We run robotics workshops and hands-on exhibits where learners program a hand to greet people, shake hands lightly and hold everyday things, always with a supervisor. We need a right-hand, five-finger servo hand that we can operate and repair ourselves.

1. Volume: 500 hands a year.
2. Every digit must open and close on its own command, in half a second or less when unladen.
3. Human scale: 165 to 205 mm from wrist to middle fingertip, and no more than 100 mm across the four finger knuckles.
4. Payload is 0.5 kg for any length of time, on the upturned palm or hung in the hooked fingers by a handle of up to 38 mm diameter.
5. People push and knock the fingers. A fingertip must survive 10 N, pushed backward or from the side, without breaking.
6. People put their own hand in it. No driven fingertip may press with more than 10 N.
7. Mass is 420 g at most with its mounting. Overall length is 370 mm at most without leads, to fit our cases.
8. Our stands clamp a round 14 mm bar or tube and need its last 30 mm free.
9. Our controllers give 5 V at up to 5 A in all. They have five channels of 50 Hz pulses, 1.0 to 2.0 ms, with keyed three-pin plugs at 2.54 mm pitch.
10. Learners must be able to see how a finger moves.
11. Our technicians must be able to change one damaged digit in 15 minutes with small hand tools, without taking the other digits off.
12. Use is indoors and dry, at room temperature.

The maker should be a firm in teaching or light robotics equipment, with machining, sheet work, printing, plastics moulding, finishing and assembly in house or at regular suppliers, and the usual sources of small motors and fasteners.

# The design

**Five motors in a palm**

The brief fixes a hand-sized envelope, five independent motions and 420 g. A motor at every joint would mean fifteen. At 14 g for a metal-geared micro servo that is 210 g, half the allowance, and there is no room for them in the fingers. So I use one servo per digit and let the outer joints follow.

Cords from motors behind the wrist would keep the palm slim. But a cord only pulls, so each finger would need a return spring that the motor fights all day. I choose links that push and pull.

The servos measure 23 x 12.2 x 29 mm. With their shafts parallel to the finger hinges, the 29 mm lies across the hand: four take 116 mm, over the 100 mm limit. Standing upright through the palm plate, each takes 12.2 mm. The price is that the horn swings in the palm's plane while the finger swings square to it, so each drive rod needs a ball link at both ends.

The thumb hinges on the palm side of the plate. Its servo hangs there too, shaft toward the palm, on a 3 mm aluminium fork and 4 mm spacers.

The knuckles are 22 to 25 mm apart. Segments made as pairs of 4 mm plates, one pair inside the next, would stack to 16 mm of plate, and washers, a link and screw heads bring that to nearly 22 mm. Single plates side by side make a finger about 15 mm wide over its screw heads beyond the knuckle. They also leave the linkage in plain sight.

**Folding three joints from one horn**

The controller's pulses give 90° of servo. A horn of 8 mm then moves its rod 2 x 8 x sin 45° = 11.3 mm. On a 10.2 mm lever that turns a finger's knuckle about 70°, from 10° behind straight to 60° closed.

A strut from the knuckle's fixed cheek to the tail of the middle segment folds the middle joint. A crossed link from the first segment to the tip folds the last one. The segments are 41, 36 and 28 mm long, and the thumb's 33, 25 and 22 mm.

The servo stalls at 0.24 N m, which is 240/8 = 30 N in the rod at mid stroke, up to about 46 N near the stroke's ends, and about 0.3 N m at a knuckle. For long holding I allow a third of the stall torque, 0.08 N m. The payload puts 5/4 = 1.25 N on each middle segment. On a straight finger that is 1.25 x 59 = 74 N mm about the knuckle, and the faster middle joint adds about 30. That is slightly too much to hold for long. With the knuckle at 35° I estimate 0.05 to 0.07 N m at the servo, which it can hold. The thumb has the same servo and a 9.8 mm lever, and carries none of the hooked load.

A standard-size servo of about 1 N m would end the worry about torque. It would also press some four times harder on a visitor's hand, and it does not fit. I keep the micro servo and specify a digital one with stall protection that falls back to its holding torque after 5 s.

**Plates, pins and sheet that varies**

Thirteen flat shapes, at 500 to 2,000 a year each, suit cutting from sheet; moulding would need a tool for every one. Laser-cut acrylic needs no finishing at its edges, but it is brittle and crazes under a lasting load. I keep it for the two covers, in 3 mm. The palm plate is 5 mm aluminium, laser-cut, drilled, deburred and anodised. Segments and cheeks are milled from 4 mm black polycarbonate. The cheeks need 4 mm so that an M2 thread fits in their edge, and aluminium that thick weighs 2.3 times as much. Inside corners are relieved or rounded, and every plastic plate is annealed after cutting and drilling.

Raw 4 mm sheet varies by 0.3 mm, and the joints have to absorb that:

- The knuckle runs on a brass sleeve 4.4 mm long, clamped between washers and cheeks. Shims leave 0.1 mm of side play.
- The other hinges run on 5 mm steel posts. A screw in the post sets the play, and a set screw from the far end locks it.
- Struts and links turn on 3 mm posts, except at the strut's anchor, where a 3 mm sleeve comes off for repair.

A 10 N side knock at the fingertip is 10 x 105 = 1,050 N mm at the knuckle. The first segment has 11.6 mm of depth left beside its bore, so 1,050/(11.6 x 3.7²/6) = 40 MPa in the thinnest sheet. The thumb's is shorter but has only 7.6 mm there: 10 x 80/(7.6 x 3.7²/6) = 46 MPa. I take acrylic to craze from about 38 MPa, so that sheet might; polycarbonate yields only near 63 MPa. The cheeks' mid-planes are 9.4 mm apart, so each takes about 110 N along the finger. A tenon in a closed slot carries that, and one M2 screw draws the cheek down.

**When someone pushes a finger back**

A rigid strut would pass every bump straight to the gears. I cut it as a zigzag from 1 mm full-hard 301 strip. A finger strut's first crest lies 10.3 mm off the line of its eyes and is 3.4 mm wide: 10.3/(3.4²/6) = 5.3 MPa per newton, and about 7 with the curvature of the bend. The strip yields at 965 MPa or more, so the strut bears well over 100 N.

That still needs a limit. A spur on a finger's first segment lands on the palm plate at 14.5° behind straight, and a cap screw in the middle segment stops the tip. Between them they bound how far the strut flexes.

**Wrist and leads**

A 2 mm aluminium angle joins the palm plate to a turned steel spigot, pinned into a 14 x 1 mm tube. Two flats on the spigot keep the hand from turning. With 10 N at the middle fingertip and the hand's own weight, the flange sees about 2.1 N m. Across its wrist hole 22.9 mm of metal remains: 2,100/(22.9 x 2²/6) = about 138 MPa, against a yield near 190.

The finger leads run along the palm side of the plate, partly under the palm cover, and the thumb's starts under the back cover. All five are tied to the tube ahead of its last 30 mm. No wire enters a finger.

**Building it and mending it**

The wrist goes on while the plate is bare, so a socket reaches its nut. Servos and standoffs follow. Each digit is built on the bench, stood in its slots and screwed down from the plate's other side. Its servo is held at a known pulse while the horn goes on at the nearest tooth, and the rod's ball link takes up the rest. The covers go on after the digits.

To change a digit, the technician removes the covers, the horn's screw, the strut anchor's screw and sleeve, and two cheek screws. The digit lifts off whole.

**Against the brief**

- Volume: only the bought parts are moulded, which suits 500 a year; the maker's capacity for 25 milled plates a hand, 12,500 a year, is to be worked out.
- Speed: 90/545 = 0.17 s unladen, against 0.5 s, with a servo and channel for each digit. Met.
- Size: 184 mm from wrist flange to fingertip (165 to 205 asked) and 89 mm across the knuckles (100 at most). Met.
- 0.5 kg on the upturned palm: to be tested. The palm cover's free arm sees about 8 MPa with all of it at the end, but I estimate up to 19 MPa at corners of the palm plate, and acrylic crazes sooner under a lasting load. It should carry only about 10 MPa for good, so the palm plate is aluminium, at 2.3 times the weight: its 19 MPa are a tenth of the 190 at which it yields. The cover is acrylic: if its 3 mm sheet is 0.3 mm thin, its 8 MPa become 8 x (3/2.7)² = 9.9, so a thin cover must be tested under the lasting load.
- 0.5 kg in hooked fingers: to be tested. It relies on the fingers being curled round the 38 mm handle, knuckles at 35°, since nearly straight ones exceed the holding torque.
- 10 N on a fingertip: to be tested. From the side it is up to 46 MPa, and the rise at the bore's edge has still to be added. Pushed back onto its stops, I estimate that a finger in acrylic might craze from about 6 N and break near 13 N. It is a mishap to survive, and no working load. But pushes recur, and crazed acrylic breaks sooner, into sharp pieces: so segments and cheeks are polycarbonate, though it has to be milled and bends more. At 10 N I estimate 38 x 10/6 = 63 MPa, about where polycarbonate yields, and thin sheet sees more. So the segments must be made deeper where that stress falls, and repeated pushes must then show whether a finger stays bent or cracks.
- Fingertip force: to be tested. I estimate 1.1 N wide open and 2.4 N at 35°, rising as the finger closes. The force near closed, thumb included, must be worked out against the 10 N limit.
- Mass: 399 g estimated without guards, to be weighed. The palm plate is 51 g in aluminium, where acrylic would be 22 g, and that leaves some 20 g for the guards.
- Length: 329 mm with tube and cap, against 370 mm. Met.
- Clamp: 14 mm tube with 30 mm clear of the tie; the loose leads are bent aside. Met.
- Supply: I estimate 3.7 A of the 5 A for five stalled servos, to be checked on the servo chosen. The pulses and plugs match.
- Visible mechanism: met as drawn, with open links and a window over the horns; the guards must keep them in view.
- Visitors' fingers among the links: not met. The open links can nip a finger, so supervision matters. Clear guards must cover them; their room between the fingers has to be worked out, and the model has none yet.
- Digit change: the steps are few and the other digits stay on; the 15 minutes are to be tested.
- Indoor use: met, with no seals, as the room is dry and at room temperature.

Two limits come with this layout. The thumb closes across the palm and meets no fingertip, so the hand wraps and has no tip-to-tip pinch. Palm down, a 0.5 kg bar rests on the fingertips, asks up to 0.18 N m of a servo and can be lifted for only about 5 s; 0.2 kg asks up to 0.18 x 0.2/0.5 = 0.072 N m of the 0.08, so holding it is to be tested. A label on the back cover, which then faces up, gives 0.2 kg as the limit palm down. The buyer has yet to say whether both limits suit the everyday things to be held.

The deeper segments, the guards and the tests hold up the hand's release. Next:

1. Strengthen the segments, load the palm and push the fingers.
2. Work out the guards and the fingertip force near closed, hold 0.2 kg palm down, and weigh the hand against 420 g.

design.py (build123d, millimetres) builds the pieces and their assembly, and ends with product, the parts list, where each made piece names the folder of its shop programs. Its other words: bodies: what moves as one, the first standing still; joins: how the copies of a body hold; joints: a tree, each at 0 in the pose drawn; loops: pins that close a linkage; cables: drawn only; order: each copy with the way it comes from, and how far; show: about six seconds of the product at work; stands: false if it is held, hung or bolted down; mounted: what a wall, door or bench holds; carries: the load of its use; yearly: how many are made in a year; spec: the ratings, loads, sizes and flows of such a product; drives: what moves each axis; tools: tool points with their payload. Part 1 of 2:

FILE: design.py
"""Five-finger servo hand (right): aluminium palm plate, polycarbonate digits, steel links and five micro servos, on a wrist tube."""

import cmath
import math
from collections import namedtuple

from build123d import *


# ---------------------------------------------------------------- sizes
# Palm sizes are (x, y): x toward the fingertips, y toward the thumb; heights count from the back of the palm plate.
# Digit sizes are (s, h): s along the segment from its pivot, h toward the back of the hand.
AXIS_HEIGHT = 75            # wrist axis above the floor
PLATE_T, COVER_T = 5, 3     # the palm plate takes the payload to the wrist
SEGMENT_T = 4               # segments and cheeks
SEGMENT_SCATTER, PLATE_SCATTER = 0.3, 0.4   # raw sheet is up to this much thicker or thinner, and every joint and seat takes that up
STRIP_T = 1                 # struts and links
M2, M3, M5 = 2, 3, 5
M2_CLEAR, M3_CLEAR, M5_CLEAR = 2.2, 3.2, 5.3
PITCH = {M2: 0.4, M3: 0.5, M5: 0.8}
PLAY = 0.05                 # beside each running plate, set joint by joint, so that its washers take a side knock and not its bore
STRIP_PLAY = 0.1 + SEGMENT_SCATTER / 2      # beside each strip; 0.1 is left on the thickest sheet
LEAD_IN = 0.3               # chamfer of pivot bores, posts and sleeves

# Digits: knuckle, splay, servo's offset toward the thumb, knuckle flexion as it stands
Digit = namedtuple("Digit", "at splay offset flexion")
FINGERS = {
    "index": Digit((72, 25.5), 12, 0.5, -1),
    "middle": Digit((81.5, 4.5), 3, 2, -6),
    "ring": Digit((76.5, -17), -7, -0.5, -8),
    "little": Digit((64, -38.5), -15, 3.5, 0),
}
DIGITS = {**FINGERS, "thumb": Digit((27.3, 34), 99, 0, 40)}

# Linkage: segment lengths, pins on the segments, lengths between eyes, knuckle angle when open; side -1 stands under the palm
Linkage = namedtuple("Linkage", "first middle tip lever tail strut link rod open side")
FINGER = Linkage(41, 36, 28, (-6, 8.2), (-13.5, 2), 30.8, 33, 35, -10, 1)
THUMB = Linkage(33, 25, 22, (6.5, -7.4), (2, -10.5), 40.5, 22.5, 36.5, 8, -1)      # closed, its lever is 19 degrees of servo short of dead centre
KNUCKLE_H = 8.5             # pivot above the plate
ANCHOR = (6, -16.8)         # strut pin on the cheek's tab, from the knuckle; a finger's strut keeps an arm of 9 mm or more over its whole travel
LINK_ROOT = (-1.5, -6.3)    # link pin on the first segment, from the middle joint
LINK_END = (-7, 4.5)        # link pin on the tip, from the end joint
KNUCKLE_R, FIRST_END_R, MIDDLE_R, END_R, TIP_R, LUG_R = 5.5, 7, 6, 5.5, 4.5, 3.5
ARCH = (18, -31.5, -29.5)   # hollow under the first segment
THROAT = (10, -10, -8)      # where it passes the palm plate
THUMB_THROAT = (18.5, -19, -12)
STOP_BACK = 11.5            # stop screw behind the end joint
# Spur: it lands on the palm plate, between the cheeks, when a digit is pushed back past open; its place along the plate and the knuckle angle there
FINGER_SPUR, THUMB_SPUR, SPUR_R = (-9, -14.5), (9, -1), 2
SPUR_HOLLOW, THUMB_SPUR_HOLLOW = (-13, 2, -4.5), (15, 12.5, -6)     # blend it into the segment; a finger's keeps it off the drive rod
SPARE_HOLE_AT, SPARE_HOLE_D = 16.5, 3
EYE_R, NECK_R = 3, 1
ANCHOR_EYE_R = 2.5          # passes 0.4 under the thickest palm plate
LINK_W, LINK_BOW = 3.4, 2.5
# Zigzags: centre and outer radius of each bend (positive turns left), its width at the flanks, and at the crest, where it is bent hardest
SPRING_W, FINGER_ZIGZAG = 1.8, [(8, -4.5, 7.5, 2, 3.4), (21.5, 5, -6, 2, 3.4)]
THUMB_SPRING_W, THUMB_ZIGZAG = 2, [(5.5, 7.5, -7, 3, 3.7), (13, 12.5, -7, 3, 4.8), (32.5, -3, 6, 2, 3)]

# Cheeks: each stands on the palm plate by a tenon in a closed slot, which takes the thrust along the digit, and is drawn down by one screw.
# A finger's tenon lies behind the screw, clear of its notch; the thumb's lies ahead. An anchor cheek's tab runs on through the plate.
CHEEK_BACK, THUMB_CHEEK_BACK, CHEEK_TOP_R, CHEEK_NOSE_H = 12.5, 8.5, 5, 4.5
EDGE, LOBE_HALF, LOBE_CORNER = 12, 10.5, 2.5    # palm plate beyond and beside each knuckle
TAB_L, TAB_PLAY, TAB_LEAD_IN = 6, 0.3, 0.8      # the play is what the thickest sheet leaves
TAB_GAP = 0.4               # ahead of and behind a finger's tab, so that no thrust comes on the thin hook of plate round it
TENON_AT, TENON_L = -6.5, 5
CHEEK_THREAD, CHEEK_SCREW_CLEAR = 6.2, 2.4      # M2, tapped up into the middle of the cheek's foot, and its hole in the palm plate
FINGER_SLOT_FROM = 1.5      # notch for the first segment
SLOT_R, TAB_ROOT_R, TENON_ROOT_R = 0.5, 0.6, 1      # reliefs in the corners of a slot and at the roots of a tab and of a finger's tenon

# Pivot hardware: a post has a countersunk head, goes into its plate, is bonded there and is tapped right through.
# An eye post outreaches the thickest sheet, and its screw is tightened on the post's own end.
# A joint post ends short of the thinnest two sheets: its screw sets the side play, and a set screw from the other end locks it.
# The knuckle's sleeve spans the thickest sheet, and shims on it take up what its own segment leaves.
WASHER_D, WASHER_T = {M2: 8, M3: 9}, 0.5
SHIM_D = 10                 # DIN 988 shims, between two segments and at the knuckle
KNUCKLE_SHIM_T = SEGMENT_SCATTER    # on a sheet of true size; from none to twice as much, in steps of 0.1
BORE_D, EYE_D, FIT = 5, 3, 0.04     # reamed pivot bores and eyes, and what comes off the posts and sleeves
SLEEVE_BORE, SLEEVE_L = 3.1, SEGMENT_T + KNUCKLE_SHIM_T + 2 * PLAY
POST_HEAD, POST_LAND = {BORE_D: 6.6, EYE_D: 4}, 0.2
JOINT_POST_L = 2 * (SEGMENT_T - SEGMENT_SCATTER - PLAY) + WASHER_T
EYE_POST_L = SEGMENT_T + STRIP_T + 2 * STRIP_PLAY
ANCHOR_POST_L = 3.5         # stays inside the thinnest tab, which so passes its slot; the strut runs on a sleeve that is screwed to it
ANCHOR_SLEEVE_BORE, ANCHOR_SLEEVE_L = 2.05, EYE_POST_L - ANCHOR_POST_L
PIVOT_SCREW_L, SET_SCREW_L, SET_SCREW_KEY = 5, 3, 0.9
COUNTERSINK = {d: head + 2 * POST_LAND for d, head in POST_HEAD.items()}
INNER = SEGMENT_T / 2 + PLAY + WASHER_T     # inner face of anchor cheek and middle segment, from the digit's plane
OUTER = INNER + SEGMENT_T
CHEEK_INNER = SLEEVE_L / 2 + WASHER_T       # from the middle between the cheeks
CHEEK_MID = CHEEK_INNER + SEGMENT_T / 2
SLOT_W = SEGMENT_T + SEGMENT_SCATTER + TAB_PLAY
SLOT_MID = CHEEK_MID + SEGMENT_SCATTER / 2

# Micro servo, 23 x 12.2 x 29; heights from the underside of its ears
SERVO_L, SERVO_W, SERVO_H = 23, 12.2, 29
SERVO_BELOW, SERVO_DECK, SERVO_NOSE = 17.5, 7, 6
SERVO_TOP = SERVO_H - SERVO_BELOW
SERVO_MID = SERVO_L / 2 - SERVO_NOSE
EAR_SPAN, EAR_PITCH, EAR_T, EAR_R = 32, 28, 2, 2.5
EAR_HOLES = [(SERVO_MID + k * EAR_PITCH / 2, 0) for k in (-1, 1)]
WINDOW_PLAY, WINDOW_R = 0.3, 1
OUTLET = (0.6, 1.6, 3.8)    # sleeve where the lead leaves the end wall: long, wide, high
STALL_TORQUE, SERVO_SPEED = 0.24, 545   # N m and degrees a second: 2.4 kg cm and 0.11 s for 60 degrees at 4.8 V
HOLDING_TORQUE = 0.08       # N m for any length of time, a third of stall; an overloaded servo falls back to it after 5 s
SERVO_STROKE = 90           # degrees, for pulses of 1.0 to 2.0 ms
SERVO_BACK = 37             # finger servo's shaft behind the knuckle
THUMB_SERVO = (21, -1.5)
SPLINE_D, SPLINE_TEETH, SPLINE_TOP = 4.8, 20, 15    # the standard 20-tooth micro servo spline
HORN_R, HORN_HUB_D, HORN_TOP, HORN_ARM_T, HORN_WEB = 8, 7.2, 16.5, 2, 0.8
BALL_D, BALL_NECK_D = 4.8, 3
SOCKET_D, SOCKET_T, SOCKET_L, SHANK_D, SOCKET_THREAD = 7.2, 2.6, 14.5, 4, 9.5
ROD_L = 20                  # M2 stud between the two sockets
RISER_L = 2                 # lifts the thumb's rod over its horn, as a washer does a finger's, whichever tooth the horn is timed on

# Palm
PALM_HEEL = [(3, 17.5, 1), (3, -18, 3), (5, -22, 4), (13.5, -28, 8), (19.5, -34.7, 4)]
PALM_WEB = [(57, 32, 1), (41.5, 36.8, 1), (34.3, 47, 3), (16.3, 44, 3), (15.3, 24, 7), (7, 17.5, 3)]
LEAD_NOTCH = (2.1, 4.4)     # lets the thumb servo's lead through the plate: deep, wide
TONGUE_X = 56               # the plate reaches in here to carry the front standoff
BACK_POSTS = [(21.6, 20.3), (20.7, -13.3), (60, -4)]
PALM_POSTS = [(66.3, 13.7), (60.5, -24), (15, -22)]
CARRIER_POSTS = [(30.2, 5.8), (25.8, -14.5)]
BACK_POST_L, PALM_POST_L = 25, 13
STANDOFF_FLATS, STANDOFF_THREAD = 5, 6
BACK_POST_D = 4.5           # round and slim, so that the nuts on the ring finger's rod pass the front one
SPACER_L, SPACER_D = 4, 4
LABEL_SIZE, LABEL_AT = (6, 24, 0.8), (21.1, 3.5)    # on the back cover, between its two rear screws
CARRIER_T, CARRIER_SPINE, CARRIER_ARM, CARRIER_LUG_R = 3, 4.5, 5.5, 3.2
BACK_COVER = [(17, -20, 3), (24.5, -27.5, 8), (38, -31.5, 10), (50.7, -32.7, 2), (56, -22.5, 4), (61.8, -19.2, 2), (63.3, -4, 10),
              (66.8, 6, 2), (64.5, 10.5, 3), (58.5, 15, 8), (55.4, 26.6, 1.5), (36.3, 31.5, 1.5), (29, 25, 10), (21, 25.3, 3), (17.5, 22.3, 3)]
BACK_WINDOW = [(25, -16.8, 1), (37, -23, 2), (44.6, -23, 2), (52.5, -13.8, 3), (55, 3, 3), (50.8, 11.6, 5), (48.8, 18.2, 2), (38.5, 22, 2),
               (33.5, 17.3, 5), (25, 16.6, 1)]
PALM_COVER = [(10.5, -25, 3), (22, -31.5, 8), (62, -36.5, 5), (70.5, -21, 10), (73.5, -5, 10), (73.5, 5, 10), (69, 17, 8), (61, 22, 10),
              (49, 26.3, 8), (37, 23.5, 3), (35, 14.5, 3), (57.5, 13, 3), (60.5, -3.5, 6), (54, -27.5, 4), (39, -27, 5), (29.5, -17, 3), (10.5, -17.5, 3)]

# Wrist
BRACKET_X, BRACKET_W, BRACKET_FOOT, BRACKET_H, BRACKET_T, BRACKET_BEND_R, BRACKET_CORNER_R = 2.5, 35, 9.5, 24, 2, 2, 1.5
WRIST_SCREW_X, WRIST_SCREW_PITCH, WRIST_SCREWS = 8.7, 8, 4
WRIST_AXIS_H = 13.5
HORN_PCD, HORN_HOLE_ANGLES = 14, [45 * k for k in range(-3, 4)]     # spare holes, on the circle of a standard servo's round horn
CORNER_HOLES = (8, 27)
TUBE_D, TUBE_WALL, TUBE_L = 14, 1, 115
STUD_L, RELIEF_D, RELIEF_L = 7, 3.9, 1.3    # M5 stud, through the bracket
PILOT_D, PILOT_FLATS, PILOT_L, PILOT_PLAY = 7.5, 5.6, 1.8, 0.2      # its two flats clock the hand in the bracket
WRIST_WASHER = (10, 1)      # ISO 7089 M5: across, thick
BOSS_D, BOSS_L = 9, 2.5     # bears on the bracket
COLLAR_L, NECK_D, NECK_L, SPIGOT_L, SPIGOT_CHAMFER = 2, 10.8, 16.5, 26, 0.5
SEAM_AT, SEAM_W, SEAM_DEPTH = 3, 0.5, 0.2   # ring groove, from the tube's end
PLUG_D, PLUG_L = TUBE_D - 2 * TUBE_WALL - 0.2, 20       # inside the tube
PIN_D, PIN_AT, PIN_ANGLE = 3, 4.5, 40       # spring pin through tube and spigot
CAP_T, CAP_L, CAP_RIBS, CAP_RIB_PITCH = 2, 10, 3, 3     # ribbed insert in the tube's far end

# Leads
WIRE_D, WIRE_COLOURS = 1.2, ("#5a2d18 plastic", "#d3202a plastic", "#f08a1e plastic")
LEAD_H = 2.2                # outlet above the servo's bottom
TIE_X, TIE_W, TIE_T, TIE_HEAD = -108, 2.5, 1, 4.5    # cable tie that holds the leads to the tube and leaves its last 30 mm to a clamp
TIE_FROM, TIE_PITCH = 10, 28    # the ribbons side by side round the tube, in degrees from its top
PLUG_SIZE, PLUG_PITCH = (14, 7.9, 2.7), 2.54    # three-pin servo plug

PAN_HEADS = {M2: (4, 1.6, 2.4), M3: (5.6, 2.4, 3.2)}    # ISO 7045: across, high, crown
CAP_HEAD = (3.8, 2, 1.5)    # ISO 4762 M2: across, high, key
NUTS = {M2: (4, 1.6, 2.2), M3: (5.5, 2.4, 4), M5: (8, 2.5, None)}   # ISO 4032, 10511 and, for M5, 4035: flats, high, high with insert
SQUARE_NUT = (4, 1.2)       # DIN 562 M2: flats, high
UP, DOWN = (Align.CENTER, Align.CENTER, Align.MIN), (Align.CENTER, Align.CENTER, Align.MAX)


# ---------------------------------------------------------------- plane geometry
def xy(z):
    return z.real, z.imag


def turn(degrees):
    return cmath.rect(1, math.radians(degrees))


def heading(z):
    return math.degrees(cmath.phase(z))


def spot(digit, along, across=0, origin=None):
    """A place on the palm, measured along a digit and across it."""
    return xy(complex(*(origin or digit.at)) + complex(along, across) * turn(digit.splay))


def face_of(bends):
    """A face from (start, middle, end) of each arc, with straight lines between them."""
    edges = []
    for (a, m, b), (after, _, _) in zip(bends, bends[1:] + bends[:1]):
        if abs(a - b) > 1e-6:
            edges.append(Edge.make_three_point_arc(xy(a), xy(m), xy(b)))
        if abs(b - after) > 1e-6:
            edges.append(Edge.make_line(xy(b), xy(after)))
    return Face(Wire(edges))


def round_discs(*discs):
    """The outline drawn tight round discs (x, y, r), anticlockwise; a negative r is a hollow."""
    ring = [(complex(x, y), r) for x, y, r in discs]
    normals = [turn(heading(q - p) - math.degrees(math.acos((r - s) / abs(q - p)))) for (p, r), (q, s) in zip(ring, ring[1:] + ring[:1])]
    bends = []
    for (p, r), n_in, n_out in zip(ring, normals[-1:] + normals, normals):
        sweep = heading(n_out / n_in) % 360 - (360 if r < 0 else 0)
        bends.append((p + r * n_in, p + r * n_in * turn(sweep / 2), p + r * n_out))
    return face_of(bends)


def round_corners(corners):
    """A polygon through corners (x, y, r), each with its own radius."""
    points, bends = [complex(x, y) for x, y, _ in corners], []
    for before, p, after, (_, _, r) in zip(points[-1:] + points, points, points[1:] + points[:1], corners):
        way_in, way_out = turn(heading(p - before)), turn(heading(after - p))
        sweep = heading(way_out / way_in)
        cut = abs(r * math.tan(math.radians(sweep / 2)))
        centre = p - way_in * cut + way_in * 1j * math.copysign(r, sweep)
        bends.append((p - way_in * cut, centre + (p - way_in * cut - centre) * turn(sweep / 2), p + way_out * cut))
    return face_of(bends)


def meeting(p, r, q, s, side):
    """Where a crank r about p meets a link s from q."""
    d = abs(q - p)
    return p + r * turn(heading(q - p) + side * math.degrees(math.acos((r * r + d * d - s * s) / (2 * r * d))))


# ---------------------------------------------------------------- where things stand
PALM = Location(Plane((0, 0, AXIS_HEIGHT), x_dir=(1, 0, 0), z_dir=(0, -1, 0)))
OVER = Rot(180, 0, 0)
CARRIER_FACE = PLATE_T + SPACER_L + CARRIER_T
Pose = namedtuple("Pose", "first middle tip strut link pip dip anchor root")


def linkage(name):
    return THUMB if name == "thumb" else FINGER


def pose(k, flexion):
    """Headings of a digit's segments, strut and link, and its pins, for one knuckle angle."""
    pip, anchor, tail, lug = k.first * turn(-flexion), complex(ANCHOR[0], k.side * ANCHOR[1]), complex(*k.tail), complex(*LINK_END)
    strut_end = meeting(pip, abs(tail), anchor, k.strut, -k.side)
    middle = heading((strut_end - pip) / tail * turn(90)) - 90
    dip, root = pip + k.middle * turn(middle), pip + complex(*LINK_ROOT) * turn(-flexion)
    link_end = meeting(dip, abs(lug), root, k.link, -1)
    tip = middle + heading((link_end - dip) / lug / turn(middle))
    return Pose(-flexion, middle, tip, heading(strut_end - anchor), heading(link_end - root), pip, dip, anchor, root)


def fork(name):
    """The frame of a digit's two cheeks: x along it, y toward the back of the hand, z along its hinges, toward the strut."""
    height = KNUCKLE_H if name in FINGERS else -PLATE_T - KNUCKLE_H
    return PALM * Pos(*DIGITS[name].at, height) * Rot(0, 0, DIGITS[name].splay) * Rot(90, 0, 0)


def knuckle(name):
    """A digit's own frame: it runs against the anchor cheek's washer, and the shim lies on its other side."""
    return fork(name) * Pos(0, 0, KNUCKLE_SHIM_T / 2)


def servo_shaft(name):
    return spot(DIGITS[name], -SERVO_BACK, DIGITS[name].offset) if name in FINGERS else THUMB_SERVO


def servo_spot(name, along, across=0):
    return spot(DIGITS[name], along, across, servo_shaft(name))


def servo_seat(name):
    """A servo's frame: z along its shaft, from the underside of its ears."""
    seat = PALM * Pos(*servo_shaft(name)) * Rot(0, 0, DIGITS[name].splay)
    return seat if name in FINGERS else seat * Pos(0, 0, -CARRIER_FACE) * OVER


def lever_ball(name, flexion):
    return knuckle(name) * Rot(0, 0, -flexion) * Pos(*linkage(name).lever, -(SEGMENT_T + BALL_D) / 2)


def ball_height(name):
    """Centre of the ball on a servo's horn."""
    return HORN_TOP + BALL_D / 2 + (WASHER_T if name in FINGERS else RISER_L)


def horn_angle(name, flexion):
    """The horn's heading on its servo that holds the knuckle at this angle."""
    ball = (servo_seat(name).inverse() * lever_ball(name, flexion)).position
    reach = math.sqrt(linkage(name).rod ** 2 - (ball.Z - ball_height(name)) ** 2)
    return heading(meeting(0, HORN_R, complex(ball.X, ball.Y), reach, 1))


def flexion_at(name, horn):
    """The knuckle angle at which this heading of the horn holds the digit."""
    k, lever = linkage(name), complex(*linkage(name).lever)
    ball = (knuckle(name).inverse() * servo_seat(name) * Rot(0, 0, horn) * Pos(HORN_R, 0, ball_height(name))).position
    reach = math.sqrt(k.rod ** 2 - (ball.Z + (SEGMENT_T + BALL_D) / 2) ** 2)
    return heading(lever / meeting(0, abs(lever), complex(ball.X, ball.Y), reach, -k.side))


def travel(name):
    """Knuckle angles at the two ends of the servo's stroke."""
    k = linkage(name)
    return k.open, flexion_at(name, horn_angle(name, k.open) - k.side * SERVO_STROKE)


# ---------------------------------------------------------------- holes, by piece
def first_pins(k):
    return [k.lever, (k.first + LINK_ROOT[0], LINK_ROOT[1])]


def stop_pin(k):
    return k.middle - STOP_BACK, 0


THUMB_EAR_SCREWS = [servo_spot("thumb", *hole) for hole in EAR_HOLES]
CHEEK_SCREWS = [spot(digit, 0, side * CHEEK_MID) for digit in DIGITS.values() for side in (1, -1)]
BRACKET_SCREWS = [(WRIST_SCREW_X, (k - (WRIST_SCREWS - 1) / 2) * WRIST_SCREW_PITCH) for k in range(WRIST_SCREWS)]
FLANGE_HOLES = [(WRIST_AXIS_H + HORN_PCD / 2 * turn(a).real, HORN_PCD / 2 * turn(a).imag) for a in HORN_HOLE_ANGLES] + [
    (WRIST_AXIS_H + a * CORNER_HOLES[0] / 2, b * CORNER_HOLES[1] / 2) for a in (-1, 1) for b in (-1, 1)]     # (height, y)


def holes(d, *places):
    """Through holes in the plate that is being built."""
    with Locations(*places):
        Hole(d / 2, depth=2 * SEGMENT_T)


def sunk_holes(d, mouth, *places, top=False):
    """Reamed holes through a segment, countersunk in its underside or its top."""
    with Locations([Pos(*p, SEGMENT_T) if top else Pos(*p) * OVER for p in places]):
        CounterSinkHole(d / 2, mouth / 2, 2 * SEGMENT_T, 90)


def post_seats(d, *places, top=False):
    sunk_holes(d, COUNTERSINK[d], *places, top=top)


def pivot_bores(*places, top=False):
    sunk_holes(BORE_D, BORE_D + 2 * LEAD_IN, *places, top=top)


# ---------------------------------------------------------------- palm
def palm_outline():
    index, middle, ring, little = FINGERS.values()

    def step(short, long, side):
        """The inside corner where one knuckle's edge meets its neighbour's flank."""
        start = (complex(*spot(long, 0, side * LOBE_HALF)) - complex(*short.at)) / turn(short.splay)
        return *spot(long, (EDGE - start.real) / turn(long.splay - short.splay).real, side * LOBE_HALF), 0.5

    def corner(digit, side):
        return *spot(digit, EDGE, side * LOBE_HALF), LOBE_CORNER

    def bevel(digit, side):
        return [(*spot(digit, EDGE - LOBE_CORNER, side * LOBE_HALF), 1), (*spot(digit, EDGE, side * (LOBE_HALF - LOBE_CORNER)), 1)][::-side]

    return round_corners([*PALM_HEEL, corner(little, -1), step(little, ring, -1), *bevel(ring, -1), step(ring, middle, -1),
                          *bevel(middle, -1), *bevel(middle, 1), step(index, middle, 1), corner(index, 1), *PALM_WEB])


def servo_bay():
    """One opening for the four finger servos."""
    half_l, half_w = (SERVO_L + WINDOW_PLAY) / 2, (SERVO_W + WINDOW_PLAY) / 2
    front = [servo_spot(name, SERVO_MID + half_l, side * half_w) for name in reversed(FINGERS) for side in (-1, 1)]
    rear = [servo_spot(name, SERVO_MID - half_l, side * half_w) for name in FINGERS for side in (1, -1)]
    tongue = servo_spot("middle", TONGUE_X - servo_shaft("middle")[0], -half_w)
    return round_corners([(*p, WINDOW_R) for p in (*front[:4], tongue, *front[4:], *rear)])


def tenon_slot(length):
    """Its corners are relieved into the end walls, so that a square tenon has its whole play."""
    with BuildSketch(mode=Mode.PRIVATE) as slot:
        Rectangle(length + TAB_PLAY, SLOT_W)
        with GridLocations(length + TAB_PLAY, SLOT_W - 2 * SLOT_R, 2, 2):
            Circle(SLOT_R)
    return slot.sketch


def make_palm_plate():
    thumb, thumb_slot, finger_slot, reach = DIGITS["thumb"], tenon_slot(TAB_L), tenon_slot(TENON_L), SLOT_MID + SLOT_W / 2
    with BuildPart() as plate:
        with BuildSketch():
            add(palm_outline())
            add(servo_bay(), mode=Mode.SUBTRACT)
            for name, digit in FINGERS.items():     # slots for the ear screws; the rear one lets the lead down
                with Locations(servo_spot(name, SERVO_MID)):
                    SlotCenterToCenter(EAR_PITCH, M2_CLEAR, rotation=digit.splay, mode=Mode.SUBTRACT)
            with Locations(servo_spot("thumb", SERVO_MID)):
                RectangleRounded(SERVO_L + 2 * WINDOW_PLAY, SERVO_W + 2 * WINDOW_PLAY, WINDOW_R, rotation=thumb.splay, mode=Mode.SUBTRACT)
            with Locations(servo_spot("thumb", -SERVO_NOSE)):
                RectangleRounded(2 * LEAD_NOTCH[0], LEAD_NOTCH[1], WINDOW_R, rotation=thumb.splay, mode=Mode.SUBTRACT)
            with Locations([spot(thumb, ANCHOR[0], side * SLOT_MID) for side in (1, -1)]):
                add(thumb_slot, rotation=thumb.splay, mode=Mode.SUBTRACT)
            for digit in FINGERS.values():
                with Locations([spot(digit, TENON_AT, side * SLOT_MID) for side in (1, -1)]):
                    add(finger_slot, rotation=digit.splay, mode=Mode.SUBTRACT)
                with Locations(spot(digit, FINGER_SLOT_FROM + EDGE / 2)):
                    RectangleRounded(EDGE, 2 * CHEEK_INNER, WINDOW_R, rotation=digit.splay, mode=Mode.SUBTRACT)
                with Locations(spot(digit, ANCHOR[0], -reach / 2)):
                    RectangleRounded(TAB_L + 2 * TAB_GAP, reach, TAB_GAP, rotation=digit.splay, mode=Mode.SUBTRACT)
        extrude(amount=PLATE_T)
        holes(M3_CLEAR, *BACK_POSTS, *PALM_POSTS)
        holes(M2_CLEAR, *BRACKET_SCREWS, *CARRIER_POSTS)
        holes(CHEEK_SCREW_CLEAR, *CHEEK_SCREWS)
    return plate.part


def make_back_cover():
    with BuildPart() as cover:
        with BuildSketch():
            add(round_corners(BACK_COVER))
            add(round_corners(BACK_WINDOW), mode=Mode.SUBTRACT)
        extrude(amount=COVER_T)
        holes(M3_CLEAR, *BACK_POSTS)
    return cover.part


def make_palm_cover():
    with BuildPart() as cover:
        with BuildSketch():
            add(round_corners(PALM_COVER))
        extrude(amount=COVER_T)
        holes(M3_CLEAR, *PALM_POSTS)
    return cover.part


def make_thumb_carrier():
    """A fork, open toward the wrist: it slides over the servo from the side, so that the lead has no window to pass."""
    r, side = CARRIER_ARM / 2, (SERVO_W + WINDOW_PLAY) / 2
    near, far = (SERVO_MID + k * ((SERVO_L + WINDOW_PLAY) / 2 + r) for k in (-1, 1))
    with BuildPart() as carrier:
        with BuildSketch():
            add(round_discs((*CARRIER_POSTS[1], CARRIER_LUG_R), (*servo_spot("thumb", near, r - side - CARRIER_SPINE), r), (*CARRIER_POSTS[0], CARRIER_LUG_R),
                            (*servo_spot("thumb", far, 1 - side), r), (*servo_spot("thumb", far, side - r), r), (*servo_spot("thumb", near, side - r), r)))
            with Locations(servo_spot("thumb", SERVO_MID, side)):
                RectangleRounded(SERVO_L + WINDOW_PLAY, 4 * side, WINDOW_R, rotation=DIGITS["thumb"].splay, mode=Mode.SUBTRACT)
        extrude(amount=CARRIER_T)
        holes(M2, *CARRIER_POSTS, *THUMB_EAR_SCREWS)
    return carrier.part


# ---------------------------------------------------------------- digits
def tenon(at, length):
    """It ends inside the thinnest palm plate, its corners cut to lead it in."""
    top, end = -KNUCKLE_H, PLATE_SCATTER - KNUCKLE_H - PLATE_T
    flank = [(length / 2, top), (length / 2, end + TAB_LEAD_IN), (length / 2 - TAB_LEAD_IN, end)]
    return round_corners([*((at - s, h, 0) for s, h in flank), *((at + s, h, 0) for s, h in reversed(flank))])


def cheek(k, anchored):
    """An anchored cheek's tab runs on through the palm plate to carry the strut's post.
    A side knock of 10 N on a fingertip is 106 N along each cheek, and 32 MPa at the tenon's root and the thread's mouth."""
    base, back, tab = -KNUCKLE_H, CHEEK_BACK if k is FINGER else THUMB_CHEEK_BACK, (ANCHOR[0], TAB_L, TAB_ROOT_R)
    tenons = [(TENON_AT, TENON_L, TENON_ROOT_R)] if k is FINGER else [] if anchored else [tab]
    with BuildPart() as plate:
        with BuildSketch():
            add(round_discs((-back, base, 0), (EDGE, base, 0), (EDGE - 2, base + CHEEK_NOSE_H, 2), (0, 0, CHEEK_TOP_R), (2 - back, base + 3, 2)))
            for at, length, _ in tenons:
                add(tenon(at, length))
            if anchored:
                with Locations((ANCHOR[0], base)):
                    Rectangle(TAB_L, base - ANCHOR[1], align=(Align.CENTER, Align.MAX))
                with Locations(ANCHOR):
                    Circle(TAB_L / 2)
            for at, length, root in tenons + [tab] * anchored:
                with Locations([(at + side * (length / 2 + root), base) for side in (1, -1)]):
                    Circle(root, mode=Mode.SUBTRACT)
        extrude(amount=SEGMENT_T)
        holes(M3_CLEAR, (0, 0))
        with Locations(Pos(0, base, SEGMENT_T / 2) * Rot(90, 0, 0)):    # the tap drill runs on into the pivot's hole
            Cylinder((M2 - PITCH[M2]) / 2, KNUCKLE_H, align=DOWN, mode=Mode.SUBTRACT)
            Cylinder(M2 / 2, CHEEK_THREAD, align=DOWN, mode=Mode.SUBTRACT)
        if anchored:
            post_seats(EYE_D, ANCHOR, top=k.side < 0)
    return plate.part


def make_plain_cheek():
    return cheek(FINGER, False)


def make_anchor_cheek():
    return cheek(FINGER, True)


def make_thumb_plain_cheek():
    return cheek(THUMB, False)


def make_thumb_anchor_cheek():
    return cheek(THUMB, True)


def first_segment(k, *discs):
    lever, root = first_pins(k)
    with BuildPart() as segment:
        with BuildSketch():
            add(round_discs(*discs))
        extrude(amount=SEGMENT_T)
        pivot_bores((0, 0), top=True)
        holes(M2_CLEAR, lever)
        post_seats(BORE_D, (k.first, 0))
        post_seats(EYE_D, root, top=True)
    return segment.part


def spur(k, at, flexion):
    """It lands just before the tip meets its stop screw, so that the two stops bound the strut's travel and share a push on the tip."""
    return *xy(complex(at, k.side * (SPUR_R - KNUCKLE_H)) * turn(flexion)), SPUR_R


def make_first_segment():
    lever, root = first_pins(FINGER)
    return first_segment(FINGER, (0, 0, KNUCKLE_R), THROAT, ARCH, (*root, LUG_R), (FINGER.first, 0, FIRST_END_R), (*lever, LUG_R),
                         SPUR_HOLLOW, spur(FINGER, *FINGER_SPUR))


def make_thumb_first_segment():
    lever, root = first_pins(THUMB)
    return first_segment(THUMB, (0, 0, KNUCKLE_R), (*lever, LUG_R), THUMB_THROAT, (*root, LUG_R), (THUMB.first, 0, FIRST_END_R),
                         THUMB_SPUR_HOLLOW, spur(THUMB, *THUMB_SPUR))


def middle_segment(k, *discs):
    with BuildPart() as segment:
        with BuildSketch():
            add(round_discs(*discs))
        extrude(amount=SEGMENT_T)
        pivot_bores((0, 0), (k.middle, 0))
        post_seats(EYE_D, k.tail)
        holes(M2, stop_pin(k))
        if k is FINGER:
            holes(SPARE_HOLE_D, (SPARE_HOLE_AT, 0))
    return segment.part


def make_middle_segment():
    return middle_segment(FINGER, (*FINGER.tail, LUG_R), (0, 0, MIDDLE_R), (FINGER.middle, 0, END_R), (0, 0, MIDDLE_R))


def make_thumb_middle_segment():
    return middle_segment(THUMB, (*THUMB.tail, LUG_R), (THUMB.middle, 0, END_R), (0, 0, MIDDLE_R))


def tip_segment(k):
    with BuildPart() as segment:
        with BuildSketch():
            add(round_discs((0, 0, END_R), (k.tip - TIP_R, 0, TIP_R), (*LINK_END, LUG_R)))
        extrude(amount=SEGMENT_T)
        post_seats(BORE_D, (0, 0))
        post_seats(EYE_D, LINK_END, top=True)
        holes(SPARE_HOLE_D, (k.tip - TIP_R, 0))
    return segment.part


def make_fingertip():
    return tip_segment(FINGER)


def make_thumb_tip():
    return tip_segment(THUMB)


def strip(length, band, first_eye=EYE_R):
    """A flat link: a band between two eyes."""
    eyes = ((0, first_eye), (length, EYE_R))
    with BuildPart() as link:
        with BuildSketch() as flat:
            add(band)
            for x, r in eyes:
                with Locations((x, 0)):
                    Circle(r)
            flanks = flat.edges().filter_by(GeomType.LINE).vertices()
            fillet([v for v in flanks for x, r in eyes if math.isclose(math.hypot(v.X - x, v.Y), r, abs_tol=1e-4)], NECK_R)
        extrude(amount=STRIP_T)
        holes(EYE_D, (0, 0), (length, 0))
    return link.part


def zigzag(length, width, bends):
    """A band of this width at its ends; each bend is a crescent."""
    right, left = [], []
    for x, y, r, flank, crest in bends:
        outside, inside = (x, y, abs(r)), (x, y + math.copysign(crest - flank, r), flank - abs(r))
        right.append(outside if r > 0 else inside)
        left.append(inside if r > 0 else outside)
    return round_discs((0, 0, width / 2), *right, (length, 0, width / 2), *reversed(left))


def bow(length, rise, radius):
    """A band of even width with one bend in its middle."""
    slope, half = turn(heading(complex(length / 2, rise))), LINK_W / 2

    def flank(side):
        end = 1j * slope * side * half
        return [(*xy(end), 0), (length / 2, rise + side * half / slope.real, radius + side * half), (length - end.real, end.imag, 0)]

    return round_corners(flank(-1) + flank(1)[::-1])


def make_spring_strut():
    """The zigzag is the overload spring, and cushions the gears when the tip meets something.
    It stays elastic while a push on the tip drives the servo back and the digit opens onto its spur and its stop screw."""
    return strip(FINGER.strut, zigzag(FINGER.strut, SPRING_W, FINGER_ZIGZAG), ANCHOR_EYE_R)


def make_thumb_spring_strut():
    """Its first bend passes round the palm plate's edge when the thumb is closed."""
    return strip(THUMB.strut, zigzag(THUMB.strut, THUMB_SPRING_W, THUMB_ZIGZAG), ANCHOR_EYE_R)


def make_tip_link():
    return strip(FINGER.link, bow(FINGER.link, 1.5 * LINK_BOW, FINGER.link * 1.5))


def make_thumb_tip_link():
    return strip(THUMB.link, bow(THUMB.link, LINK_BOW / 2, THUMB.link * 2))


def sleeve(d, bore, length, lead_in):
    with BuildPart() as bush:
        Cylinder((d - FIT) / 2, length, align=UP)
        chamfer(bush.edges().sort_by(Axis.Z)[0], lead_in)
        holes(bore, (0, 0))
    return bush.part


def make_knuckle_sleeve():
    return sleeve(BORE_D, SLEEVE_BORE, SLEEVE_L, LEAD_IN)


def make_anchor_sleeve():
    return sleeve(EYE_D, ANCHOR_SLEEVE_BORE, ANCHOR_SLEEVE_L, LEAD_IN / 3)


def post_profile(d, length):
    """(radius, z) from the screw's end to the head, whose face lies on z = 0."""
    r, head = (d - FIT) / 2, POST_HEAD[d] / 2
    return [(r - LEAD_IN / 2, length), (r, length - LEAD_IN), (r, POST_LAND + head - r), (head, POST_LAND), (head, 0)]


def post(d, length):
    with BuildPart() as pin:
        with BuildSketch(Plane.XZ):
            Polygon((0, 0), *reversed(post_profile(d, length)), (0, length), align=None)
        revolve(axis=Axis.Z)
        holes(M2, (0, 0, length))
    return pin.part


def make_joint_post():
    return post(BORE_D, JOINT_POST_L)


def make_eye_post():
    return post(EYE_D, EYE_POST_L)


def make_anchor_post():
    return post(EYE_D, ANCHOR_POST_L)


# ---------------------------------------------------------------- wrist
def pilot_hole():
    """A round hole with two flats, for the spigot's pilot."""
    with BuildSketch(mode=Mode.PRIVATE) as hole:
        Circle((PILOT_D + PILOT_PLAY) / 2)
        Rectangle(PILOT_FLATS + PILOT_PLAY, 2 * PILOT_D, mode=Mode.INTERSECT)
    return hole.sketch


def make_wrist_bracket():
    """An angle: its foot lies on z = 0, its flange stands on x = 0."""
    t, r = BRACKET_T, BRACKET_BEND_R
    with BuildPart() as bracket:
        with BuildSketch(Plane.XZ):
            add(round_corners([(0, 0, r + t), (BRACKET_FOOT, 0, 0), (BRACKET_FOOT, t, 0), (t, t, r), (t, BRACKET_H, 0), (0, BRACKET_H, 0)]))
        extrude(amount=BRACKET_W / 2, both=True)
        fillet(bracket.edges().filter_by(Axis.X).group_by(Axis.Z)[-1] + bracket.edges().filter_by(Axis.Z).group_by(Axis.X)[-1], BRACKET_CORNER_R)
        holes(M2_CLEAR, *[(x - BRACKET_X, y) for x, y in BRACKET_SCREWS])
        holes(M2_CLEAR, *[Pos(0, y, h) * Rot(0, 90, 0) for h, y in FLANGE_HOLES])
        with BuildSketch(Plane((0, 0, WRIST_AXIS_H), x_dir=(0, 0, -1), z_dir=(1, 0, 0))):
            add(pilot_hole())
        extrude(amount=t, mode=Mode.SUBTRACT)
    return bracket.part


def spigot_profile():
    """(radius, z) from the stud's tip to the plug's end; z = 0 is the collar's face."""
    r, c, slope = TUBE_D / 2, SPIGOT_CHAMFER, (TUBE_D - NECK_D) / 2
    stud = [(M5 / 2 - c, STUD_L), (M5 / 2, STUD_L - c), (M5 / 2, PILOT_L + RELIEF_L), (RELIEF_D / 2, PILOT_L + RELIEF_L), (RELIEF_D / 2, PILOT_L)]
    pilot = [(PILOT_D / 2 - LEAD_IN, PILOT_L), (PILOT_D / 2, PILOT_L - LEAD_IN), (PILOT_D / 2, 0)]
    boss = [(radius, z + BOSS_L) for radius, z in [*stud, *pilot, (BOSS_D / 2, 0), (BOSS_D / 2, -BOSS_L)]]
    body = [(r - c, 0), (r, -c), (r, -COLLAR_L), (NECK_D / 2, -COLLAR_L - slope), (NECK_D / 2, slope - COLLAR_L - NECK_L), (r, -COLLAR_L - NECK_L),
            (r, LEAD_IN - SPIGOT_L), (r - LEAD_IN, -SPIGOT_L)]
    plug = [(PLUG_D / 2, -SPIGOT_L), (PLUG_D / 2, c - SPIGOT_L - PLUG_L), (PLUG_D / 2 - c, -SPIGOT_L - PLUG_L)]
    return boss, body, plug


def make_wrist_spigot():
    profile = [corner for stretch in spigot_profile() for corner in stretch]
    with BuildPart() as spigot:
        with BuildSketch(Plane.XZ):
            Polygon(*reversed([(0, profile[0][1]), *profile, (0, profile[-1][1])]), align=None)
        revolve(axis=Axis.Z)
        with Locations([(side * (PILOT_FLATS + BOSS_D) / 2, 0, BOSS_L) for side in (1, -1)]):
            Box(BOSS_D, BOSS_D, PILOT_L, align=UP, mode=Mode.SUBTRACT)
        with BuildSketch(Plane.XY.offset(SEAM_AT - SPIGOT_L)):
            Circle(TUBE_D)
            Circle(TUBE_D / 2 - SEAM_DEPTH, mode=Mode.SUBTRACT)
        extrude(amount=SEAM_W, mode=Mode.SUBTRACT)
        holes(PIN_D, Pos(0, 0, -SPIGOT_L - PIN_AT) * Rot(0, 0, PIN_ANGLE) * Rot(0, 90, 0))
    return spigot.part


def make_support_tube():
    with BuildPart() as tube:
        with BuildSketch():
            Circle(TUBE_D / 2)
            Circle(TUBE_D / 2 - TUBE_WALL, mode=Mode.SUBTRACT)
        extrude(amount=-TUBE_L)
        holes(PIN_D, Pos(0, 0, -PIN_AT) * Rot(0, 90, 0))
    return tube.part


# ---------------------------------------------------------------- bought parts
def spline(grow=0):
    tooth = 360 / SPLINE_TEETH
    return round_corners([(*xy((SPLINE_D / 2 + grow - 0.2 * (k % 2)) * turn(k * tooth / 2)), 0) for k in range(2 * SPLINE_TEETH)])


def make_servo_case():
    """Motor, gears, potentiometer and driver board stay inside the bought unit."""
    with BuildPart() as case:
        with BuildSketch(Plane.XY.offset(-SERVO_BELOW)):
            with Locations((SERVO_MID, 0)):
                RectangleRounded(SERVO_L, SERVO_W, 0.8)
        extrude(amount=SERVO_BELOW + SERVO_DECK)
        with BuildSketch():     # ears
            with Locations((SERVO_MID, 0)):
                RectangleRounded(EAR_SPAN, SERVO_W, EAR_R)
            with Locations(EAR_HOLES):
                Circle(M2_CLEAR / 2, mode=Mode.SUBTRACT)
        extrude(amount=EAR_T)
        with BuildSketch(Plane.XY.offset(SERVO_DECK)):      # domes over the output gear and the gear pin
            Circle(SERVO_NOSE - 0.2)
            with Locations((SERVO_NOSE, 0)):
                Circle(2.8)
        extrude(amount=SERVO_TOP - SERVO_DECK)
        for seam in (4 - SERVO_BELOW, -1.5):    # bottom lid, body, gear cover
            with BuildSketch(Plane.XY.offset(seam)):
                with Locations((SERVO_MID, 0)):
                    Rectangle(SERVO_L + 1, SERVO_W + 1)
                    RectangleRounded(SERVO_L - 0.4, SERVO_W - 0.4, 0.6, mode=Mode.SUBTRACT)
            extrude(amount=0.3, mode=Mode.SUBTRACT)
        with Locations((-SERVO_NOSE, 0, LEAD_H - SERVO_BELOW)):
            Box(*OUTLET, align=(Align.MAX, Align.CENTER, Align.CENTER))
        with Locations((SERVO_MID, 0, -SERVO_BELOW)):       # wells of the case screws
            with GridLocations(SERVO_L - 4, SERVO_W - 4, 2, 2):
                Cylinder(1.3, 0.5, align=UP, mode=Mode.SUBTRACT)
        with Locations((0, 0, SERVO_TOP)):
            Cylinder(SPLINE_D / 2 + 0.05, SERVO_TOP - EAR_T, align=DOWN, mode=Mode.SUBTRACT)
    return case.part


def make_servo_output():
    with BuildPart() as shaft:
        with Locations((0, 0, SERVO_TOP)):
            Cylinder(SPLINE_D / 2, SERVO_TOP - EAR_T - 0.05, align=DOWN)
        with BuildSketch(Plane.XY.offset(SERVO_TOP)):
            add(spline(-0.02))
        extrude(amount=SPLINE_TOP - SERVO_TOP)
        with Locations((0, 0, SPLINE_TOP)):
            Cylinder(M2 / 2, 6, align=DOWN, mode=Mode.SUBTRACT)
    return shaft.part


def make_servo_horn():
    with BuildPart() as horn:
        with Locations((0, 0, HORN_TOP)):
            Cylinder(HORN_HUB_D / 2, HORN_TOP - SERVO_TOP - 0.3, align=DOWN)
        with BuildSketch(Plane.XY.offset(HORN_TOP)):
            add(round_discs((0, 0, HORN_HUB_D / 2), (HORN_R, 0, 2.4)))
        extrude(amount=-HORN_ARM_T)
        with BuildSketch(Plane.XY.offset(SERVO_TOP)):
            add(spline(-0.02))
        extrude(amount=SPLINE_TOP - SERVO_TOP, mode=Mode.SUBTRACT)
        with Locations((0, 0, HORN_TOP)):
            CounterBoreHole(M2_CLEAR / 2, 2.3, HORN_TOP - SPLINE_TOP - HORN_WEB)
        holes(M2 + 0.1, (HORN_R, 0, HORN_TOP))
    return horn.part


def make_link_ball():
    with BuildPart() as ball:
        Sphere(BALL_D / 2)
        Box(BALL_D, BALL_D, BALL_D - 1, mode=Mode.INTERSECT)
        Cylinder(BALL_NECK_D / 2, BALL_D)
        with Locations((0, 0, -BALL_D / 2)):
            Cylinder(2, 0.3, align=UP)
        holes(M2 + 0.1, (0, 0))
    return ball.part


def make_link_socket():
    with BuildPart() as socket:
        with BuildSketch():
            add(round_discs((0, 0, SOCKET_D / 2), (SOCKET_L / 2, 0, SHANK_D / 2 - 0.6)))
        extrude(amount=SOCKET_T / 2, both=True)
        with Locations(Pos(SOCKET_L, 0) * Rot(0, 90, 0)):
            Cylinder(SHANK_D / 2, SOCKET_THREAD + 0.5, align=DOWN)
            Cylinder(M2 / 2, SOCKET_THREAD, align=DOWN, mode=Mode.SUBTRACT)
        Sphere(BALL_D / 2 + 0.03, mode=Mode.SUBTRACT)
    return socket.part


def make_drive_rod():
    with BuildPart() as stud:
        Cylinder(M2 / 2, ROD_L, align=DOWN)
    return stud.part


def make_pan_screw(d, length):
    across, high, crown = PAN_HEADS[d]
    with BuildPart() as screw:
        with BuildSketch(Plane.XZ):
            add(round_corners([(0, -length, 0), (0.38 * d, -length, 0), (d / 2, 0.12 * d - length, 0), (d / 2, 0, 0), (across / 2, 0, 0),
                               (across / 2, 0.55 * high, high / 3), (crown / 2, high, 0), (0, high, 0)]))
        revolve(axis=Axis.Z)
        with Locations((0, 0, high)):
            for angle in (0, 90):
                Box(0.9 * crown, d / 4, 0.6 * high, rotation=(0, 0, angle), align=DOWN, mode=Mode.SUBTRACT)
    return screw.part

def make_cap_screw(length):
    across, high, key = CAP_HEAD
    with BuildPart() as screw:
        with BuildSketch(Plane.XZ):
            add(round_corners([(0, -length, 0), (0.38 * M2, -length, 0), (M2 / 2, 0.12 * M2 - length, 0), (M2 / 2, 0, 0), (across / 2, 0, 0),
                               (across / 2, high, 0.2), (0, high, 0)]))
        revolve(axis=Axis.Z)
        with BuildSketch(Plane.XY.offset(high)):
            RegularPolygon(key / 2, 6, major_radius=False)
        extrude(amount=-high / 2, mode=Mode.SUBTRACT)
    return screw.part


def make_set_screw():
    with BuildPart() as screw:
        Cylinder(M2 / 2, SET_SCREW_L, align=DOWN)
        chamfer(screw.edges().sort_by(Axis.Z)[0], 0.12 * M2)
        with BuildSketch():
            RegularPolygon(SET_SCREW_KEY / 2, 6, major_radius=False)
        extrude(amount=-0.6 * M2, mode=Mode.SUBTRACT)
    return screw.part


def make_nut(d, locking=False):
    flats, high, with_insert = NUTS[d]
    with BuildPart() as nut:
        with BuildSketch():
            RegularPolygon(flats / 2, 6, major_radius=False)
        extrude(amount=high)
        if locking:
            with Locations((0, 0, high)):
                Cone(0.475 * flats, 0.4 * flats, with_insert - high, align=UP)
        holes(d, (0, 0))
    return nut.part


def make_square_nut():
    flats, high = SQUARE_NUT
    with BuildPart() as nut:
        Box(flats, flats, high, align=UP)
        holes(M2, (0, 0))
    return nut.part


def make_ring(d, bore, length):
    """A washer, shim or spacer on z = 0."""
    with BuildPart() as ring:
        Cylinder(d / 2, length, align=UP)
        holes(bore, (0, 0))
    return ring.part


def make_standoff(length, d=None):
    """Round if it has a diameter, else a hexagon."""
    with BuildPart() as standoff:
        with BuildSketch():
            if d:
                Circle(d / 2)
            else:
                RegularPolygon(STANDOFF_FLATS / 2, 6, major_radius=False)
        extrude(amount=length)
        with Locations(Location(), Pos(0, 0, length) * OVER):
            Cylinder(M3 / 2, STANDOFF_THREAD, align=UP, mode=Mode.SUBTRACT)
    return standoff.part


def make_spring_pin():
    with BuildPart() as pin:
        with BuildSketch():
            Circle(PIN_D / 2)
            Circle(PIN_D / 2 - 0.6, mode=Mode.SUBTRACT)
            Rectangle(PIN_D, 0.3, align=(Align.MIN, Align.CENTER), mode=Mode.SUBTRACT)
        extrude(amount=TUBE_D / 2, both=True)
    return pin.part


def make_tube_cap():
    """The head bears on z = 0."""
    bore = TUBE_D / 2 - TUBE_WALL
    with BuildPart() as cap:
        Cylinder(TUBE_D / 2, CAP_T, align=UP)
        fillet(cap.edges().sort_by(Axis.Z)[-1], CAP_T / 2)
        Cylinder(bore - 1, CAP_L, align=DOWN)
        with Locations([(0, 0, -(k + 1) * CAP_RIB_PITCH) for k in range(CAP_RIBS)]):
            Cone(bore - 0.6, bore + 0.02, 1, align=UP)
        Cylinder(bore - 2.2, CAP_L, align=DOWN, mode=Mode.SUBTRACT)
    return cap.part


def make_cable_tie():
    """Drawn tight round the tube and the five ribbons; x points to the tube's top."""
    ends = [(TUBE_D / 2 + WIRE_D / 2 + 0.3) * turn(TIE_FROM + (k - 0.5) * TIE_PITCH) for k in range(len(DIGITS) + 1)]
    with BuildPart() as tie:
        with BuildSketch():
            add(round_discs((0, 0, TUBE_D / 2 + TIE_T), *((*xy(end), WIRE_D / 2 + TIE_T) for end in ends)))
        extrude(amount=TIE_W / 2, both=True)
        with Locations((0, -TUBE_D / 2 - TIE_HEAD / 2)):
            Box(TIE_HEAD, TIE_HEAD, TIE_HEAD)
        with BuildSketch():
            add(round_discs((0, 0, TUBE_D / 2), *((*xy(end), WIRE_D / 2) for end in ends)))
        extrude(amount=TIE_HEAD, both=True, mode=Mode.SUBTRACT)
    return tie.part


def make_limit_label():
    with BuildPart() as label:
        Box(*LABEL_SIZE, align=UP)
    return label.part


def make_servo_plug():
    """The wires enter at x = 0; two bevelled edges key it."""
    length, width, thick = PLUG_SIZE
    with BuildPart() as plug:
        Box(length, width, thick, align=(Align.MIN, Align.CENTER, Align.CENTER))
        chamfer(plug.edges().filter_by(Axis.X).group_by(Axis.Z)[-1], 0.7)
        with Locations([(length, k * PLUG_PITCH) for k in (-1, 0, 1)]):
            Box(length, 0.9, 0.9, mode=Mode.SUBTRACT)
    return plug.part


# ---------------------------------------------------------------- putting it together
FITTED, BODIES, JOINS = {}, {"palm": []}, []
ORDER, JOINTS, LOOPS, DRIVES = [], [], [], []


def point(place):
    return [round(v, 4) for v in place.position]


def way(place, direction=(0, 0, 1)):
    return [round(v, 6) for v in (place * Pos(*direction)).position - place.position]


def fit(piece, place, body="palm"):
    """One more copy of a piece; gives its name."""
    FITTED.setdefault(piece, []).append(place)
    BODIES.setdefault(body, []).append(f"{piece}-{len(FITTED[piece])}")
    return BODIES[body][-1]


def put(steps, copies, place, travel, direction=(0, 0, 1)):
    """One step of assembly: the copies come in along a direction of that place."""
    steps.append({"put": copies, "from": way(place, direction), "travel": travel})
    return copies


def fix(steps, piece, places, body="palm", travel=15, direction=(0, 0, 1)):
    """Copies of a piece that come in along their own axis."""
    return put(steps, [fit(piece, place, body) for place in places], places[0], travel, direction)


def on_palm(places, height, under=False):
    return [PALM * Pos(*p, height) * (OVER if under else Location()) for p in places]


def hinge(name, on, moves, place, angles, axis=(0, 0, -1)):
    JOINTS.append({"name": name, "type": "hinge", "on": on, "moves": moves, "at": point(place), "axis": way(place, axis),
                   "range": [round(min(angles), 1), round(max(angles), 1)]})


def fit_post(steps, piece, head, plate, body):
    """A post goes into its plate on the bench, head last, and is bonded in its seat with epoxy."""
    JOINS.append([*fix(steps, piece, [head], body, JOINT_POST_L + 1, (0, 0, -1)), plate, "glue"])


def fit_eye_screw(steps, head, body):
    """The screw's head keeps the eye of a strut or link on its post."""
    fix(steps, "Screw M2x5", [head * Pos(0, 0, EYE_POST_L)], body, 8)


def horn_place(name):
    return servo_seat(name) * Rot(0, 0, horn_angle(name, DIGITS[name].flexion))


def fit_servo(name, steps):
    seat = servo_seat(name)
    case, output = put(steps, [fit("Servo case", seat), fit("Servo output", horn_place(name), f"{name} horn")], seat, 40)
    if name in FINGERS:     # the square nuts lie against the case, which keeps them from turning
        for hole, outward in zip(EAR_HOLES, (-1, 1)):
            fix(steps, "Square nut M2", [seat * Pos(*hole, -PLATE_T) * OVER], travel=20, direction=(0.6 * outward, 0, 0.8))
    else:
        put(steps, [fit("Thumb carrier", PALM * Pos(0, 0, -CARRIER_FACE))], seat, 20, (0, 1, 0))
    fix(steps, "Screw M2x10" if name in FINGERS else "Screw M2x5", [seat * Pos(*hole, EAR_T) for hole in EAR_HOLES], travel=20)
    DRIVES.append({"joint": f"{name} servo", "by": [case, output], "rated": HOLDING_TORQUE, "peak": STALL_TORQUE, "speed": SERVO_SPEED})
